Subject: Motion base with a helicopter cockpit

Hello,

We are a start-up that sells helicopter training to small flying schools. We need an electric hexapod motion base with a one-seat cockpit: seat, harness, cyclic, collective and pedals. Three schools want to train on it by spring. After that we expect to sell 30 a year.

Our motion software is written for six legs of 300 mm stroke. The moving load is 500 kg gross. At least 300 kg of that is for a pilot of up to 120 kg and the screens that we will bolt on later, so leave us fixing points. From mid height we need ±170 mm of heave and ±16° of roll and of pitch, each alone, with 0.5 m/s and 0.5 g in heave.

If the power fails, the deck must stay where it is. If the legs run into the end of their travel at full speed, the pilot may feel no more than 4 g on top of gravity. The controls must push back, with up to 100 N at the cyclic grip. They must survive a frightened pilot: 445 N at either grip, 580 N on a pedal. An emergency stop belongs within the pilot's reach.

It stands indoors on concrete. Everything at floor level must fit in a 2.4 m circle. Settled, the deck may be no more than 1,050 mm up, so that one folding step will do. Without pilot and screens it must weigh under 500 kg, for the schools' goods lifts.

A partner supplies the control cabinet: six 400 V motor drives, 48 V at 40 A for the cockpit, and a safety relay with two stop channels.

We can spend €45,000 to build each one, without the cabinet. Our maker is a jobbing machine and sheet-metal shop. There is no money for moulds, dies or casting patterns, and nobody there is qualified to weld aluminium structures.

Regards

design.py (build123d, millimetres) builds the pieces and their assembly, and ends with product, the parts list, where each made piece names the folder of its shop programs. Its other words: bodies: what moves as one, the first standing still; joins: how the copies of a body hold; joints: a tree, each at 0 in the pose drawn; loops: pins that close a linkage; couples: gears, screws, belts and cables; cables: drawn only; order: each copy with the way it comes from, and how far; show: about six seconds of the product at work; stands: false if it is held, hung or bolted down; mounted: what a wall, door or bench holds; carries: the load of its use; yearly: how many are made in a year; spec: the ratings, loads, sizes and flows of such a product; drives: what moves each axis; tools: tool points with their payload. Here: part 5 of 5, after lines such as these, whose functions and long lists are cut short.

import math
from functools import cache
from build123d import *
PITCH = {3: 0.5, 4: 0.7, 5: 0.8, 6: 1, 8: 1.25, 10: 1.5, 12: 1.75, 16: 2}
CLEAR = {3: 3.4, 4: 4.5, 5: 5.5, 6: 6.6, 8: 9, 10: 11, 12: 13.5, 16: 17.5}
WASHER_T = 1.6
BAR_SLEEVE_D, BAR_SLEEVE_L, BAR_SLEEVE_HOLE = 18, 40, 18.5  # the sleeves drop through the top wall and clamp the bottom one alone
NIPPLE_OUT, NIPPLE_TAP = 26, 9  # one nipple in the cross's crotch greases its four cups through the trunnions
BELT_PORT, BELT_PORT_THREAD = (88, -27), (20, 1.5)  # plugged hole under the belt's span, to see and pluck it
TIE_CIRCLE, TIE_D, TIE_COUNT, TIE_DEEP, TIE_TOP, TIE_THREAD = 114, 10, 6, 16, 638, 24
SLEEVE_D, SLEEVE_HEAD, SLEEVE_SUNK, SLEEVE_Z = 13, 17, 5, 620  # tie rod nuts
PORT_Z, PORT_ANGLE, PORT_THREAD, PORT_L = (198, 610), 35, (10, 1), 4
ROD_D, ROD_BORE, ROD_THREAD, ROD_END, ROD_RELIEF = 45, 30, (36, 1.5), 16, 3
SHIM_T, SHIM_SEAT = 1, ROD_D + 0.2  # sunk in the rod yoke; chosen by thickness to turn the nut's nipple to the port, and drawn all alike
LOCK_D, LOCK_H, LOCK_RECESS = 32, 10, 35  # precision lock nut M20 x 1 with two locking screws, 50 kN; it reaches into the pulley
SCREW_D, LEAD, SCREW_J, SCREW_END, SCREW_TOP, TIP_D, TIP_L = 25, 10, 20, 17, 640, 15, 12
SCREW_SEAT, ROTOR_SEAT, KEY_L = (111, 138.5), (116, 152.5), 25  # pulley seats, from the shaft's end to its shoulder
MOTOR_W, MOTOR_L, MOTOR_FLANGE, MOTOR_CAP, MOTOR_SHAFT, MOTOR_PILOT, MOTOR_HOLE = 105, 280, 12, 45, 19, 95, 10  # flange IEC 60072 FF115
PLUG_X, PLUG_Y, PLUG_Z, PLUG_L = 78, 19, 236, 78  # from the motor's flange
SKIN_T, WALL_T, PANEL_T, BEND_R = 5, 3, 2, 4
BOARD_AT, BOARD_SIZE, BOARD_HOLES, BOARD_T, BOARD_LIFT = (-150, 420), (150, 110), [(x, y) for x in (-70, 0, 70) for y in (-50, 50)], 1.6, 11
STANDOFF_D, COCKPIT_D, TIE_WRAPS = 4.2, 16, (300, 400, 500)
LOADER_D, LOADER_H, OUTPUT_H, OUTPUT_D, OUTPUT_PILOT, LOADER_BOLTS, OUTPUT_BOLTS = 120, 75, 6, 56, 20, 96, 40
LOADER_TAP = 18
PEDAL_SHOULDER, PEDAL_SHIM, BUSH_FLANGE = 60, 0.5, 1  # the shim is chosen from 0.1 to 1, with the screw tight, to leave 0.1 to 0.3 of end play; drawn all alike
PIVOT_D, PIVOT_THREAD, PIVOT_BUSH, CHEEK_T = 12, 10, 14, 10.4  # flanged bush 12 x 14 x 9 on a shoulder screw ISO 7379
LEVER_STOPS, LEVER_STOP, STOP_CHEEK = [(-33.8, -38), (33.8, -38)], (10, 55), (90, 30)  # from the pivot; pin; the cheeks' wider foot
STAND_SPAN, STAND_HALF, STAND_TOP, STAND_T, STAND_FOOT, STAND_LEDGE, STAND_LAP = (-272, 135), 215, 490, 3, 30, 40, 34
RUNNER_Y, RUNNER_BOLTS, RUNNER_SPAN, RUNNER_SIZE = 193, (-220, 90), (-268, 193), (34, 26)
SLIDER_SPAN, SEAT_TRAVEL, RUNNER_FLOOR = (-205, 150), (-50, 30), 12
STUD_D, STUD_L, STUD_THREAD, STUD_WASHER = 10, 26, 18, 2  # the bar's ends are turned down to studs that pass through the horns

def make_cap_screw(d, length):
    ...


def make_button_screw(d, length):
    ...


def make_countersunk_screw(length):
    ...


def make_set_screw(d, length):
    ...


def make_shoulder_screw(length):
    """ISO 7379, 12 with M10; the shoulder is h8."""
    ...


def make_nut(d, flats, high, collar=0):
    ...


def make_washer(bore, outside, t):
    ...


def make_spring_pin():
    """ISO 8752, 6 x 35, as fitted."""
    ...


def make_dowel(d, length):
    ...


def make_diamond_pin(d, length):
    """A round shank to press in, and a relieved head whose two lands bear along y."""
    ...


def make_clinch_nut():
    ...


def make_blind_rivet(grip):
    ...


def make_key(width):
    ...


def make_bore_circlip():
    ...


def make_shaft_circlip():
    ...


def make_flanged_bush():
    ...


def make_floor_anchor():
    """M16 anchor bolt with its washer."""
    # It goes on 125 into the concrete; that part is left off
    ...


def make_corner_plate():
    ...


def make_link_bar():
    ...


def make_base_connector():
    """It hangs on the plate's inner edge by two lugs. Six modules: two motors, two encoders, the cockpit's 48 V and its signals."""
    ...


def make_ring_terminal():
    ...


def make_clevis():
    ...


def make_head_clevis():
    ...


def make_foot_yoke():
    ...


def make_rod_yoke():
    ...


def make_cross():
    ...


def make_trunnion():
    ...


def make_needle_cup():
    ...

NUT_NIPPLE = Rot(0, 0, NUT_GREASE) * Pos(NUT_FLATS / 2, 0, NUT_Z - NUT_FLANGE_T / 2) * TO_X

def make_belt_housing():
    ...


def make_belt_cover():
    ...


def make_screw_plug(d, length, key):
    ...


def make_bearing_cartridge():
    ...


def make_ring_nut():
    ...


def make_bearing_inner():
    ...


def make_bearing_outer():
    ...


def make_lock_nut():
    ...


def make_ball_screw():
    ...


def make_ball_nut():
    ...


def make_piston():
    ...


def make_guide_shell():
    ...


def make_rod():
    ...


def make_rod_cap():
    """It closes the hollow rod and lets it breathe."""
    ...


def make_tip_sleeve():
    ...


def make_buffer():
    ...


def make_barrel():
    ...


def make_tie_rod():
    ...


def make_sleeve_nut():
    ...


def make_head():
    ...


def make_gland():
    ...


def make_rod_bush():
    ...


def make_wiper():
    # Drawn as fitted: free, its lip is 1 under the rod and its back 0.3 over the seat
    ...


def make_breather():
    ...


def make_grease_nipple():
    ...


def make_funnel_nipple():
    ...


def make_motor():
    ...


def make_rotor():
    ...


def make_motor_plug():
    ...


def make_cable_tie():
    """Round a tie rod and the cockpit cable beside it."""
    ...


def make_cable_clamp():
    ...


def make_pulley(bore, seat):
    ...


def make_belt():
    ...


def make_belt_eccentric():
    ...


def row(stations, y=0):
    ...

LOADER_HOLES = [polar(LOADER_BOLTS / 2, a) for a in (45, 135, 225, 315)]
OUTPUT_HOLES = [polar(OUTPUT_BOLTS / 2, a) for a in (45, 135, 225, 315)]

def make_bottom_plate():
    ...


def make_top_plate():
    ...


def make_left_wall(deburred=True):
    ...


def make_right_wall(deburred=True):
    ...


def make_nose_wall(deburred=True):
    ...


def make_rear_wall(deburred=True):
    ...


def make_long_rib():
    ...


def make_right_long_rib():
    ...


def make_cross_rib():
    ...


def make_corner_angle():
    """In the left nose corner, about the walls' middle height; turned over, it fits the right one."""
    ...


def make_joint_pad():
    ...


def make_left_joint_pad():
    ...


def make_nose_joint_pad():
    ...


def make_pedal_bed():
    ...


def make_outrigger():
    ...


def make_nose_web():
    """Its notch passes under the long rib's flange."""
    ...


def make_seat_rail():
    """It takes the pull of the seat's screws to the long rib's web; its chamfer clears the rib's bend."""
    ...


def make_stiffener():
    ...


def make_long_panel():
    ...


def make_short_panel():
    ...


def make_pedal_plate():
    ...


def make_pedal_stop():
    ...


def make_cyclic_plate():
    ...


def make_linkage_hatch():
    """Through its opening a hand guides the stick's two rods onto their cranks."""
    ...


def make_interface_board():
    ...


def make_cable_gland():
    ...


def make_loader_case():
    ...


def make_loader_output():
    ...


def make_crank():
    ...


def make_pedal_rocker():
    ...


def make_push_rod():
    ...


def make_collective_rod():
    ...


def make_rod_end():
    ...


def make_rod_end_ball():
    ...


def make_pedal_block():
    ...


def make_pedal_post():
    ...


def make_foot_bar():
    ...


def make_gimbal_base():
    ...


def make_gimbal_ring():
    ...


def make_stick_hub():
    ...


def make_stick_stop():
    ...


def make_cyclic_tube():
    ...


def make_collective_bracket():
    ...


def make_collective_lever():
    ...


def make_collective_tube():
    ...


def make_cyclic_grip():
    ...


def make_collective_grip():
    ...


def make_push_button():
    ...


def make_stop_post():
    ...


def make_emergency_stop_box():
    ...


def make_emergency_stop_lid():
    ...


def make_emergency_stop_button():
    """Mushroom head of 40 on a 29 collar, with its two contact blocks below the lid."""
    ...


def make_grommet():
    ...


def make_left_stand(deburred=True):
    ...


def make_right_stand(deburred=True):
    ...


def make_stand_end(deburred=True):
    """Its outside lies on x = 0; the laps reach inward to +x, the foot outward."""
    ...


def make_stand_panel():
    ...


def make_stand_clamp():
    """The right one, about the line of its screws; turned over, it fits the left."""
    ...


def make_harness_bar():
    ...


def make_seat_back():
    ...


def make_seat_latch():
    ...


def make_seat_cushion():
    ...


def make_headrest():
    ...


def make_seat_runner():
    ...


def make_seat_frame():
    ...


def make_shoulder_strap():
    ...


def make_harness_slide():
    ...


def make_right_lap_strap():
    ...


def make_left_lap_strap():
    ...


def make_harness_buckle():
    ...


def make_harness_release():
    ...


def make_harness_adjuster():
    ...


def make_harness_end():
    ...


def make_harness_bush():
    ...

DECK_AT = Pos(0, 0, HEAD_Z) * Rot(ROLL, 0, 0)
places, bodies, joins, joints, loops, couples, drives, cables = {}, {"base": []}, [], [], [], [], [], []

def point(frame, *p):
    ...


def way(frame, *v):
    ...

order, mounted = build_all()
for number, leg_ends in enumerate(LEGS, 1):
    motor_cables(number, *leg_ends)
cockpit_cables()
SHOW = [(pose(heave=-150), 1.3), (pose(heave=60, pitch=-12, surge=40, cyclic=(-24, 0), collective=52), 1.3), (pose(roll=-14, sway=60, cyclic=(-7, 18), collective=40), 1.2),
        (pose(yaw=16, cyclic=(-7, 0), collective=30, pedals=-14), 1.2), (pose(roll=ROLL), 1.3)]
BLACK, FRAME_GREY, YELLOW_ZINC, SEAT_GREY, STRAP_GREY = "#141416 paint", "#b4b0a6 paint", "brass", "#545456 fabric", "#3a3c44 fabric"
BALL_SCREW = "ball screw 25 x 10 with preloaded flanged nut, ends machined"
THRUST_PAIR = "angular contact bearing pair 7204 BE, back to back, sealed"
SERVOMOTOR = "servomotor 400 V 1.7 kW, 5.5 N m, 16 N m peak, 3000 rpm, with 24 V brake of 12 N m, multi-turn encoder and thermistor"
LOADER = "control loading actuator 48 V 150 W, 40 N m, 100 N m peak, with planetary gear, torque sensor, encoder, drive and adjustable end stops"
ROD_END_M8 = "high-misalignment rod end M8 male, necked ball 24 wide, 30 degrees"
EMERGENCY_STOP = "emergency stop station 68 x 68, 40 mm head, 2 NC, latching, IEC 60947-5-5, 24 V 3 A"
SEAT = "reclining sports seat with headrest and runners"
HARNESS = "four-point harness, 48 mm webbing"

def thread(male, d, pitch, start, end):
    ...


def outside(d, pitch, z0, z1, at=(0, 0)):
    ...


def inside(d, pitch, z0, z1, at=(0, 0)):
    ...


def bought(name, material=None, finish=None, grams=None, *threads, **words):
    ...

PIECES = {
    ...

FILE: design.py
    "Ball nut": bought(BALL_SCREW, "steel", "steel", 570, thread(False, 6, 1, point(NUT_NIPPLE), point(NUT_NIPPLE, 0, 0, -NIPPLE_TAP))),
    "Thrust bearing outer": bought(THRUST_PAIR, "steel", "steel", 130),
    "Thrust bearing inner": bought(THRUST_PAIR, "steel", "steel", 90),
    "Lock nut": bought("precision lock nut M20 x 1, 32 x 10, with two radial locking screws, 50 kN", "steel", "steel", 36, inside(SCREW_J, 1, 0, LOCK_H)),
    "Guide shell": bought("piston guide ring 85 x 77 x 19.8, half shell, fabric laminate with PTFE", "phenolic laminate", "brown plastic", 13),
    "Sleeve nut": bought("tie rod sleeve nut M10 x 25, hexagon socket", "steel", YELLOW_ZINC, 18, inside(TIE_D, PITCH[TIE_D], SLEEVE_Z, TIE_TOP + 4)),
    "Rod bush": bought("wrapped PTFE composite bush 45 x 50 x 20", "steel", "bronze", 55),
    "Rod cap": bought("vented tube plug for a bore of 30", "HDPE", "black plastic", 5),
    "Wiper": bought("rod wiper ISO 6195 A 45 x 53 x 5, NBR", "rubber NBR", "black rubber", 4),
    "Breather": bought("sintered bronze breather M6", "brass", "brass", 4, outside(6, 1, 0, -PORT_L)),
    "Grease nipple": bought("grease nipple DIN 71412 A M6, taper thread", "brass", "brass", 4, outside(6, 1, 0, -5.5)),
    "Funnel nipple": bought("funnel grease nipple DIN 3405 A M6", "brass", "brass", 2, outside(6, 1, 0, -5.5)),
    "Grease port plug": bought("screw plug M10 x 1, hexagon socket", "steel", "blackened steel", 5, outside(*PORT_THREAD, 0, -PORT_L)),
    "Belt port plug": bought("blanking screw M20 x 1.5, hexagon socket", "PA6", "black plastic", 4, outside(*BELT_PORT_THREAD, 0, -10)),
    "Motor": bought(SERVOMOTOR, "aluminium", "black paint", 5900, *[outside(23, 1, PLUG_Z - 12, PLUG_Z, (PLUG_X, y)) for y in (-PLUG_Y, PLUG_Y)]),
    "Rotor": bought(SERVOMOTOR, "steel", "steel", 2100, inside(6, 1, ROTOR_SEAT[0], ROTOR_SEAT[0] + 14)),
    "Motor plug": bought("circular plug M23, keyed, 630 V 30 A", "zinc", "nickel", 120, inside(23, 1, 0, -13)),
    "Cable clamp": bought("twin cable clamp 11 / 8, DIN 3015-3", "PP", "black plastic", 22),
    "Motor pulley": bought("timing pulley HTD 24-8M-30, bore 19 with keyway", "steel", "steel", 630),
    "Screw pulley": bought("timing pulley HTD 24-8M-30, bore 17 with keyway, recessed for the lock nut", "steel", "steel", 590),
    "Belt": bought("timing belt HTD 456-8M-30", "rubber CR", "black rubber", 65, flexible=True),
    "Cable gland": bought("cable gland M25 x 1.5", "PA6", "black plastic", 18, outside(25, 1.5, 0, -13)),
    "Gland nut": bought("gland lock nut M25 x 1.5", "PA6", "black plastic", 3, inside(25, 1.5, 0, 6)),
    "Grommet": bought("cable grommet 7 x 11, for 5 mm sheet", "rubber EPDM", "black rubber", 1),
    "Loader case": bought(LOADER, "aluminium", "dark grey paint", 2900, *[inside(8, 1.25, 0, LOADER_TAP, p) for p in LOADER_HOLES]),
    "Loader output": bought(LOADER, "steel", "steel", 600, *[inside(6, 1, LOADER_H + OUTPUT_H, LOADER_H + OUTPUT_H - 13, p) for p in OUTPUT_HOLES]),
    "Rod end": bought(ROD_END_M8, "steel", "zinc steel", 37, outside(8, 1.25, -42, -19)),
    "Rod end ball": bought(ROD_END_M8, "steel", "steel", 35),
    "Pivot bush": bought("flanged composite bush 12 x 14 x 9, flange 20", "steel", "bronze", 4),
    "Pivot screw": bought("shoulder screw 12 x 12, M10, ISO 7379, 12.9", "alloy steel 12.9", "blackened steel", 33, outside(10, 1.5, -3, -16)),
    "Pedal screw": bought("shoulder screw 12 x 60, M10, ISO 7379, 12.9", "alloy steel 12.9", "blackened steel", 76, outside(10, 1.5, -3, -16)),
    "Red button": bought("grip push button 12 mm, 24 V 0.4 A, changeover, red", "PA6", "#c0281e plastic", 5),
    "Black button": bought("grip push button 12 mm, 24 V 0.4 A, black", "PA6", "black plastic", 5),
    "Emergency stop box": bought(EMERGENCY_STOP, "ABS", "grey plastic", 71),
    "Emergency stop lid": bought(EMERGENCY_STOP, "ABS", "yellow plastic", 40),
    "Emergency stop button": bought(EMERGENCY_STOP, "PA6", "#c0281e plastic", 55),
    "Seat frame": bought(SEAT, "steel", "#232324 paint", 7700),
    "Seat runner": bought(SEAT, "steel", "#232324 paint", 900, *[inside(8, 1.25, STAND_TOP, STAND_TOP + RUNNER_FLOOR, p) for p in row(RUNNER_BOLTS)]),
    "Seat cushion": bought(SEAT, "fabric", SEAT_GREY, 3000),
    "Seat back": bought(SEAT, "fabric", SEAT_GREY, 6500),
    "Headrest": bought(SEAT, "fabric", SEAT_GREY, 900),
    "Seat latch": bought(SEAT, "PA6", "black plastic", 40),
    "Shoulder strap": bought(HARNESS, "fabric", STRAP_GREY, 90),
    "Left lap strap": bought(HARNESS, "fabric", STRAP_GREY, 45),
    "Right lap strap": bought(HARNESS, "fabric", STRAP_GREY, 45),
    "Harness buckle": bought(HARNESS, "steel", "steel", 220),
    "Harness adjuster": bought(HARNESS, "steel", "black paint", 70),
    "Harness slide": bought(HARNESS, "steel", "black paint", 60),
    "Harness end": bought(HARNESS, "steel", "black paint", 55),
    "Harness bush": bought("shoulder bush for a belt anchor, 10.2 x 15 x 4, flange 22", "steel", "zinc steel", 8),
    "Harness release": bought(HARNESS, "PA6", "#c0281e plastic", 8),
}

if __name__ == "__main__":
    corner_plate_part = make_corner_plate()
    link_bar_part = make_link_bar()
    foot_clevis_part = make_clevis()
    head_clevis_part = make_head_clevis()
    cross_part = make_cross()
    trunnion_part = make_trunnion()
    foot_yoke_part = make_foot_yoke()
    rod_yoke_part = make_rod_yoke()
    belt_housing_part = make_belt_housing()
    belt_cover_part = make_belt_cover()
    bearing_cartridge_part = make_bearing_cartridge()
    ring_nut_part = make_ring_nut()
    buffer_part = make_buffer()
    piston_part = make_piston()
    rod_part = make_rod()
    tip_sleeve_part = make_tip_sleeve()
    barrel_part = make_barrel()
    tie_rod_part = make_tie_rod()
    head_part = make_head()
    gland_part = make_gland()
    belt_eccentric_part = make_belt_eccentric()
    bottom_plate_part = make_bottom_plate()
    top_plate_part = make_top_plate()
    left_wall_part = make_left_wall()
    right_wall_part = make_right_wall()
    nose_wall_part = make_nose_wall()
    rear_wall_part = make_rear_wall()
    long_rib_part = make_long_rib()
    right_long_rib_part = make_right_long_rib()
    cross_rib_part = make_cross_rib()
    corner_angle_part = make_corner_angle()
    long_panel_part = make_long_panel()
    short_panel_part = make_short_panel()
    pedal_plate_part = make_pedal_plate()
    cyclic_plate_part = make_cyclic_plate()
    linkage_hatch_part = make_linkage_hatch()
    joint_pad_part = make_joint_pad()
    left_joint_pad_part = make_left_joint_pad()
    nose_joint_pad_part = make_nose_joint_pad()
    pedal_bed_part = make_pedal_bed()
    outrigger_part = make_outrigger()
    nose_web_part = make_nose_web()
    seat_rail_part = make_seat_rail()
    stiffener_part = make_stiffener()
    pedal_stop_part = make_pedal_stop()
    interface_board_part = make_interface_board()
    crank_part = make_crank()
    pedal_rocker_part = make_pedal_rocker()
    push_rod_part = make_push_rod()
    collective_rod_part = make_collective_rod()
    pedal_block_part = make_pedal_block()
    pedal_post_part = make_pedal_post()
    foot_bar_part = make_foot_bar()
    gimbal_base_part = make_gimbal_base()
    gimbal_ring_part = make_gimbal_ring()
    stick_hub_part = make_stick_hub()
    stick_stop_part = make_stick_stop()
    collective_bracket_part = make_collective_bracket()
    collective_lever_part = make_collective_lever()
    cyclic_tube_part = make_cyclic_tube()
    collective_tube_part = make_collective_tube()
    stop_post_part = make_stop_post()
    left_stand_part = make_left_stand()
    right_stand_part = make_right_stand()
    stand_end_part = make_stand_end()
    stand_panel_part = make_stand_panel()
    stand_clamp_part = make_stand_clamp()
    harness_bar_part = make_harness_bar()
    cyclic_grip_part = make_cyclic_grip()
    collective_grip_part = make_collective_grip()
    screw_m3x8_part = make_cap_screw(3, 8)
    screw_m4x12_part = make_cap_screw(4, 12)
    screw_m6x16_part = make_cap_screw(6, 16)
    screw_m6x20_part = make_cap_screw(6, 20)
    screw_m6x30_part = make_cap_screw(6, 30)
    screw_m6x40_part = make_cap_screw(6, 40)
    screw_m6x45_part = make_cap_screw(6, 45)
    screw_m8x16_part = make_cap_screw(8, 16)
    screw_m8x30_part = make_cap_screw(8, 30)
    screw_m8x35_part = make_cap_screw(8, 35)
    screw_m8x40_part = make_cap_screw(8, 40)
    screw_m8x45_part = make_cap_screw(8, 45)
    screw_m10x60_part = make_cap_screw(10, 60)
    screw_m16x30_part = make_cap_screw(16, 30)
    screw_m16x45_part = make_cap_screw(16, 45)
    button_screw_m6x12_part = make_button_screw(6, 12)
    button_screw_m6x16_part = make_button_screw(6, 16)
    button_screw_m6x20_part = make_button_screw(6, 20)
    button_screw_m6x25_part = make_button_screw(6, 25)
    button_screw_m8x20_part = make_button_screw(8, 20)
    button_screw_m8x25_part = make_button_screw(8, 25)
    button_screw_m8x40_part = make_button_screw(8, 40)
    button_screw_m16x30_part = make_button_screw(16, 30)
    countersunk_screw_m8x25_part = make_countersunk_screw(25)
    set_screw_m6x8_part = make_set_screw(6, 8)
    dowel_6x20_part = make_dowel(6, 20)
    dowel_8x28_part = make_dowel(8, 28)
    dowel_10x55_part = make_dowel(*LEVER_STOP)
    diamond_pin_part = make_diamond_pin(6, 20)
    spring_pin_part = make_spring_pin()
    clinch_nut_part = make_clinch_nut()
    standoff_part = make_washer(3, STANDOFF_D, SKIN_T + BOARD_LIFT)
    washer_m6_part = make_washer(6.4, 12, WASHER_T)
    washer_m8_part = make_washer(8.4, 16, WASHER_T)
    washer_m10_part = make_washer(10.5, 20, STUD_WASHER)
    thin_nut_m8_part = make_nut(8, 13, 4)
    locking_nut_m6_part = make_nut(6, 10, 5.2, 1.8)
    locking_nut_m10_part = make_nut(10, 16, 8.4, 3)
    rivet_6_part = make_blind_rivet(6)
    rivet_8_part = make_blind_rivet(8)
    ring_terminal_part = make_ring_terminal()
    cable_tie_part = make_cable_tie()
    floor_anchor_part = make_floor_anchor()
    base_connector_part = make_base_connector()
    needle_cup_part = make_needle_cup()
    cup_circlip_part = make_bore_circlip()
    tip_circlip_part = make_shaft_circlip()
    key_5x25_part = make_key(5)
    key_6x25_part = make_key(6)
    pulley_washer_part = make_washer(6.4, 24, 1.6)
    bar_sleeve_part = make_washer(CLEAR[10], BAR_SLEEVE_D, BAR_SLEEVE_L)
    yoke_shim_part = make_washer(ROD_THREAD[0] + 0.1, ROD_D, SHIM_T)
    pedal_shim_part = make_washer(PIVOT_D + 0.1, 18, PEDAL_SHIM)
    ball_screw_part = make_ball_screw()
    ball_nut_part = make_ball_nut()
    thrust_bearing_outer_part = make_bearing_outer()
    thrust_bearing_inner_part = make_bearing_inner()
    lock_nut_part = make_lock_nut()
    guide_shell_part = make_guide_shell()
    sleeve_nut_part = make_sleeve_nut()
    rod_bush_part = make_rod_bush()
    rod_cap_part = make_rod_cap()
    wiper_part = make_wiper()
    breather_part = make_breather()
    grease_nipple_part = make_grease_nipple()
    funnel_nipple_part = make_funnel_nipple()
    grease_port_plug_part = make_screw_plug(PORT_THREAD[0], PORT_L, 5)
    belt_port_plug_part = make_screw_plug(BELT_PORT_THREAD[0], 10, 8)
    motor_part = make_motor()
    rotor_part = make_rotor()
    motor_plug_part = make_motor_plug()
    cable_clamp_part = make_cable_clamp()
    motor_pulley_part = make_pulley(MOTOR_SHAFT, ROTOR_SEAT)
    screw_pulley_part = make_pulley(SCREW_END, SCREW_SEAT)
    belt_part = make_belt()
    cable_gland_part = make_cable_gland()
    gland_nut_part = make_nut(25, 32, 6)
    grommet_part = make_grommet()
    loader_case_part = make_loader_case()
    loader_output_part = make_loader_output()
    rod_end_part = make_rod_end()
    rod_end_ball_part = make_rod_end_ball()
    pivot_bush_part = make_flanged_bush()
    pivot_screw_part = make_shoulder_screw(12)
    pedal_screw_part = make_shoulder_screw(PEDAL_SHOULDER)
    red_button_part = make_push_button()
    black_button_part = make_push_button()
    emergency_stop_box_part = make_emergency_stop_box()
    emergency_stop_lid_part = make_emergency_stop_lid()
    emergency_stop_button_part = make_emergency_stop_button()
    seat_frame_part = make_seat_frame()
    seat_runner_part = make_seat_runner()
    seat_cushion_part = make_seat_cushion()
    seat_back_part = make_seat_back()
    headrest_part = make_headrest()
    seat_latch_part = make_seat_latch()
    shoulder_strap_part = make_shoulder_strap()
    left_lap_strap_part = make_left_lap_strap()
    right_lap_strap_part = make_right_lap_strap()
    harness_buckle_part = make_harness_buckle()
    harness_adjuster_part = make_harness_adjuster()
    harness_slide_part = make_harness_slide()
    harness_end_part = make_harness_end()
    harness_bush_part = make_harness_bush()
    harness_release_part = make_harness_release()
    assembly = Compound(children=[
        *[at * corner_plate_part for at in places["Corner plate"]],  # Corner plate
        *[at * link_bar_part for at in places["Link bar"]],  # Link bar
        *[at * foot_clevis_part for at in places["Foot clevis"]],  # Foot clevis
        *[at * head_clevis_part for at in places["Head clevis"]],  # Head clevis
        *[at * cross_part for at in places["Cross"]],  # Cross
        *[at * trunnion_part for at in places["Trunnion"]],  # Trunnion
        *[at * foot_yoke_part for at in places["Foot yoke"]],  # Foot yoke
        *[at * rod_yoke_part for at in places["Rod yoke"]],  # Rod yoke
        *[at * belt_housing_part for at in places["Belt housing"]],  # Belt housing
        *[at * belt_cover_part for at in places["Belt cover"]],  # Belt cover
        *[at * bearing_cartridge_part for at in places["Bearing cartridge"]],  # Bearing cartridge
        *[at * ring_nut_part for at in places["Ring nut"]],  # Ring nut
        *[at * buffer_part for at in places["Buffer"]],  # Buffer
        *[at * piston_part for at in places["Piston"]],  # Piston
        *[at * rod_part for at in places["Rod"]],  # Rod
        *[at * tip_sleeve_part for at in places["Tip sleeve"]],  # Tip sleeve
        *[at * barrel_part for at in places["Barrel"]],  # Barrel
        *[at * tie_rod_part for at in places["Tie rod"]],  # Tie rod
        *[at * head_part for at in places["Head"]],  # Head
        *[at * gland_part for at in places["Gland"]],  # Gland
        *[at * belt_eccentric_part for at in places["Belt eccentric"]],  # Belt eccentric
        *[at * bottom_plate_part for at in places["Bottom plate"]],  # Bottom plate
        *[at * top_plate_part for at in places["Top plate"]],  # Top plate
        *[at * left_wall_part for at in places["Left wall"]],  # Left wall
        *[at * right_wall_part for at in places["Right wall"]],  # Right wall
        *[at * nose_wall_part for at in places["Nose wall"]],  # Nose wall
        *[at * rear_wall_part for at in places["Rear wall"]],  # Rear wall
        *[at * long_rib_part for at in places["Long rib"]],  # Long rib
        *[at * right_long_rib_part for at in places["Right long rib"]],  # Right long rib
        *[at * cross_rib_part for at in places["Cross rib"]],  # Cross rib
        *[at * corner_angle_part for at in places["Corner angle"]],  # Corner angle
        *[at * long_panel_part for at in places["Long panel"]],  # Long panel
        *[at * short_panel_part for at in places["Short panel"]],  # Short panel
        *[at * pedal_plate_part for at in places["Pedal plate"]],  # Pedal plate
        *[at * cyclic_plate_part for at in places["Cyclic plate"]],  # Cyclic plate
        *[at * linkage_hatch_part for at in places["Linkage hatch"]],  # Linkage hatch
        *[at * joint_pad_part for at in places["Joint pad"]],  # Joint pad
        *[at * left_joint_pad_part for at in places["Left joint pad"]],  # Left joint pad
        *[at * nose_joint_pad_part for at in places["Nose joint pad"]],  # Nose joint pad
        *[at * pedal_bed_part for at in places["Pedal bed"]],  # Pedal bed
        *[at * outrigger_part for at in places["Outrigger"]],  # Outrigger
        *[at * nose_web_part for at in places["Nose web"]],  # Nose web
        *[at * seat_rail_part for at in places["Seat rail"]],  # Seat rail
        *[at * stiffener_part for at in places["Stiffener"]],  # Stiffener
        *[at * pedal_stop_part for at in places["Pedal stop"]],  # Pedal stop
        *[at * interface_board_part for at in places["Interface board"]],  # Interface board
        *[at * crank_part for at in places["Crank"]],  # Crank
        *[at * pedal_rocker_part for at in places["Pedal rocker"]],  # Pedal rocker
        *[at * push_rod_part for at in places["Push rod"]],  # Push rod
        *[at * collective_rod_part for at in places["Collective rod"]],  # Collective rod
        *[at * pedal_block_part for at in places["Pedal block"]],  # Pedal block
        *[at * pedal_post_part for at in places["Pedal post"]],  # Pedal post
        *[at * foot_bar_part for at in places["Foot bar"]],  # Foot bar
        *[at * gimbal_base_part for at in places["Gimbal base"]],  # Gimbal base
        *[at * gimbal_ring_part for at in places["Gimbal ring"]],  # Gimbal ring
        *[at * stick_hub_part for at in places["Stick hub"]],  # Stick hub
        *[at * stick_stop_part for at in places["Stick stop"]],  # Stick stop
        *[at * collective_bracket_part for at in places["Collective bracket"]],  # Collective bracket
        *[at * collective_lever_part for at in places["Collective lever"]],  # Collective lever
        *[at * cyclic_tube_part for at in places["Cyclic tube"]],  # Cyclic tube
        *[at * collective_tube_part for at in places["Collective tube"]],  # Collective tube
        *[at * stop_post_part for at in places["Stop post"]],  # Stop post
        *[at * left_stand_part for at in places["Left stand"]],  # Left stand
        *[at * right_stand_part for at in places["Right stand"]],  # Right stand
        *[at * stand_end_part for at in places["Stand end"]],  # Stand end
        *[at * stand_panel_part for at in places["Stand panel"]],  # Stand panel
        *[at * stand_clamp_part for at in places["Stand clamp"]],  # Stand clamp
        *[at * harness_bar_part for at in places["Harness bar"]],  # Harness bar
        *[at * cyclic_grip_part for at in places["Cyclic grip"]],  # Cyclic grip
        *[at * collective_grip_part for at in places["Collective grip"]],  # Collective grip
        *[at * screw_m3x8_part for at in places["Screw M3x8"]],  # Screw M3x8
        *[at * screw_m4x12_part for at in places["Screw M4x12"]],  # Screw M4x12
        *[at * screw_m6x16_part for at in places["Screw M6x16"]],  # Screw M6x16
        *[at * screw_m6x20_part for at in places["Screw M6x20"]],  # Screw M6x20
        *[at * screw_m6x30_part for at in places["Screw M6x30"]],  # Screw M6x30
        *[at * screw_m6x40_part for at in places["Screw M6x40"]],  # Screw M6x40
        *[at * screw_m6x45_part for at in places["Screw M6x45"]],  # Screw M6x45
        *[at * screw_m8x16_part for at in places["Screw M8x16"]],  # Screw M8x16
        *[at * screw_m8x30_part for at in places["Screw M8x30"]],  # Screw M8x30
        *[at * screw_m8x35_part for at in places["Screw M8x35"]],  # Screw M8x35
        *[at * screw_m8x40_part for at in places["Screw M8x40"]],  # Screw M8x40
        *[at * screw_m8x45_part for at in places["Screw M8x45"]],  # Screw M8x45
        *[at * screw_m10x60_part for at in places["Screw M10x60"]],  # Screw M10x60
        *[at * screw_m16x30_part for at in places["Screw M16x30"]],  # Screw M16x30
        *[at * screw_m16x45_part for at in places["Screw M16x45"]],  # Screw M16x45
        *[at * button_screw_m6x12_part for at in places["Button screw M6x12"]],  # Button screw M6x12
        *[at * button_screw_m6x16_part for at in places["Button screw M6x16"]],  # Button screw M6x16
        *[at * button_screw_m6x20_part for at in places["Button screw M6x20"]],  # Button screw M6x20
        *[at * button_screw_m6x25_part for at in places["Button screw M6x25"]],  # Button screw M6x25
        *[at * button_screw_m8x20_part for at in places["Button screw M8x20"]],  # Button screw M8x20
        *[at * button_screw_m8x25_part for at in places["Button screw M8x25"]],  # Button screw M8x25
        *[at * button_screw_m8x40_part for at in places["Button screw M8x40"]],  # Button screw M8x40
        *[at * button_screw_m16x30_part for at in places["Button screw M16x30"]],  # Button screw M16x30
        *[at * countersunk_screw_m8x25_part for at in places["Countersunk screw M8x25"]],  # Countersunk screw M8x25
        *[at * set_screw_m6x8_part for at in places["Set screw M6x8"]],  # Set screw M6x8
        *[at * dowel_6x20_part for at in places["Dowel 6x20"]],  # Dowel 6x20
        *[at * dowel_8x28_part for at in places["Dowel 8x28"]],  # Dowel 8x28
        *[at * dowel_10x55_part for at in places["Dowel 10x55"]],  # Dowel 10x55
        *[at * diamond_pin_part for at in places["Diamond pin"]],  # Diamond pin
        *[at * spring_pin_part for at in places["Spring pin"]],  # Spring pin
        *[at * clinch_nut_part for at in places["Clinch nut"]],  # Clinch nut
        *[at * standoff_part for at in places["Standoff"]],  # Standoff
        *[at * washer_m6_part for at in places["Washer M6"]],  # Washer M6
        *[at * washer_m8_part for at in places["Washer M8"]],  # Washer M8
        *[at * washer_m10_part for at in places["Washer M10"]],  # Washer M10
        *[at * thin_nut_m8_part for at in places["Thin nut M8"]],  # Thin nut M8
        *[at * locking_nut_m6_part for at in places["Locking nut M6"]],  # Locking nut M6
        *[at * locking_nut_m10_part for at in places["Locking nut M10"]],  # Locking nut M10
        *[at * rivet_6_part for at in places["Rivet 6"]],  # Rivet 6
        *[at * rivet_8_part for at in places["Rivet 8"]],  # Rivet 8
        *[at * ring_terminal_part for at in places["Ring terminal"]],  # Ring terminal
        *[at * cable_tie_part for at in places["Cable tie"]],  # Cable tie
        *[at * floor_anchor_part for at in places["Floor anchor"]],  # Floor anchor
        *[at * base_connector_part for at in places["Base connector"]],  # Base connector
        *[at * needle_cup_part for at in places["Needle cup"]],  # Needle cup
        *[at * cup_circlip_part for at in places["Cup circlip"]],  # Cup circlip
        *[at * tip_circlip_part for at in places["Tip circlip"]],  # Tip circlip
        *[at * key_5x25_part for at in places["Key 5x25"]],  # Key 5x25
        *[at * key_6x25_part for at in places["Key 6x25"]],  # Key 6x25
        *[at * pulley_washer_part for at in places["Pulley washer"]],  # Pulley washer
        *[at * bar_sleeve_part for at in places["Bar sleeve"]],  # Bar sleeve
        *[at * yoke_shim_part for at in places["Yoke shim"]],  # Yoke shim
        *[at * pedal_shim_part for at in places["Pedal shim"]],  # Pedal shim
        *[at * ball_screw_part for at in places["Ball screw"]],  # Ball screw
        *[at * ball_nut_part for at in places["Ball nut"]],  # Ball nut
        *[at * thrust_bearing_outer_part for at in places["Thrust bearing outer"]],  # Thrust bearing outer
        *[at * thrust_bearing_inner_part for at in places["Thrust bearing inner"]],  # Thrust bearing inner
        *[at * lock_nut_part for at in places["Lock nut"]],  # Lock nut
        *[at * guide_shell_part for at in places["Guide shell"]],  # Guide shell
        *[at * sleeve_nut_part for at in places["Sleeve nut"]],  # Sleeve nut
        *[at * rod_bush_part for at in places["Rod bush"]],  # Rod bush
        *[at * rod_cap_part for at in places["Rod cap"]],  # Rod cap
        *[at * wiper_part for at in places["Wiper"]],  # Wiper
        *[at * breather_part for at in places["Breather"]],  # Breather
        *[at * grease_nipple_part for at in places["Grease nipple"]],  # Grease nipple
        *[at * funnel_nipple_part for at in places["Funnel nipple"]],  # Funnel nipple
        *[at * grease_port_plug_part for at in places["Grease port plug"]],  # Grease port plug
        *[at * belt_port_plug_part for at in places["Belt port plug"]],  # Belt port plug
        *[at * motor_part for at in places["Motor"]],  # Motor
        *[at * rotor_part for at in places["Rotor"]],  # Rotor
        *[at * motor_plug_part for at in places["Motor plug"]],  # Motor plug
        *[at * cable_clamp_part for at in places["Cable clamp"]],  # Cable clamp
        *[at * motor_pulley_part for at in places["Motor pulley"]],  # Motor pulley
        *[at * screw_pulley_part for at in places["Screw pulley"]],  # Screw pulley
        *[at * belt_part for at in places["Belt"]],  # Belt
        *[at * cable_gland_part for at in places["Cable gland"]],  # Cable gland
        *[at * gland_nut_part for at in places["Gland nut"]],  # Gland nut
        *[at * grommet_part for at in places["Grommet"]],  # Grommet
        *[at * loader_case_part for at in places["Loader case"]],  # Loader case
        *[at * loader_output_part for at in places["Loader output"]],  # Loader output
        *[at * rod_end_part for at in places["Rod end"]],  # Rod end
        *[at * rod_end_ball_part for at in places["Rod end ball"]],  # Rod end ball
        *[at * pivot_bush_part for at in places["Pivot bush"]],  # Pivot bush
        *[at * pivot_screw_part for at in places["Pivot screw"]],  # Pivot screw
        *[at * pedal_screw_part for at in places["Pedal screw"]],  # Pedal screw
        *[at * red_button_part for at in places["Red button"]],  # Red button
        *[at * black_button_part for at in places["Black button"]],  # Black button
        *[at * emergency_stop_box_part for at in places["Emergency stop box"]],  # Emergency stop box
        *[at * emergency_stop_lid_part for at in places["Emergency stop lid"]],  # Emergency stop lid
        *[at * emergency_stop_button_part for at in places["Emergency stop button"]],  # Emergency stop button
        *[at * seat_frame_part for at in places["Seat frame"]],  # Seat frame
        *[at * seat_runner_part for at in places["Seat runner"]],  # Seat runner
        *[at * seat_cushion_part for at in places["Seat cushion"]],  # Seat cushion
        *[at * seat_back_part for at in places["Seat back"]],  # Seat back
        *[at * headrest_part for at in places["Headrest"]],  # Headrest
        *[at * seat_latch_part for at in places["Seat latch"]],  # Seat latch
        *[at * shoulder_strap_part for at in places["Shoulder strap"]],  # Shoulder strap
        *[at * left_lap_strap_part for at in places["Left lap strap"]],  # Left lap strap
        *[at * right_lap_strap_part for at in places["Right lap strap"]],  # Right lap strap
        *[at * harness_buckle_part for at in places["Harness buckle"]],  # Harness buckle
        *[at * harness_adjuster_part for at in places["Harness adjuster"]],  # Harness adjuster
        *[at * harness_slide_part for at in places["Harness slide"]],  # Harness slide
        *[at * harness_end_part for at in places["Harness end"]],  # Harness end
        *[at * harness_bush_part for at in places["Harness bush"]],  # Harness bush
        *[at * harness_release_part for at in places["Harness release"]],  # Harness release
    ])

product = {
    "name": "Electric hexapod motion base with helicopter cockpit",
    "yearly": 30,
    "pieces": PIECES,
    "bodies": bodies,
    "joins": joins,
    "joints": joints,
    "loops": loops,
    "couples": couples,
    "drives": drives,
    "tools": [{"on": "Top plate-1", "at": point(DECK_AT, 0, 0, 600), "payload_kg": 350}],  # with deck, seat and controls, a little over the rated 500 gross, centred 500 above the joints
    "cables": cables,
    "order": order,
    "show": [{"move": move, "seconds": seconds} for move, seconds in SHOW],
    "carries": [{"on": ["Seat cushion-1"], "newtons": 1200}],
    "stands": False,
    "mounted": mounted,
    "spec": {
        "grams": 420000,
        "volts": 400,
        "loads": [{"on": "Cyclic grip-1", "newtons": 445, "way": way(DECK_AT, 1, 0, 0)}, {"on": "Collective grip-1", "newtons": 445, "way": way(DECK_AT, 0, 0, 1)},
                  {"on": "Foot bar-1", "newtons": 580, "way": way(DECK_AT, -1, 0, 0)}],  # a helicopter pilot's limit forces
    },
}
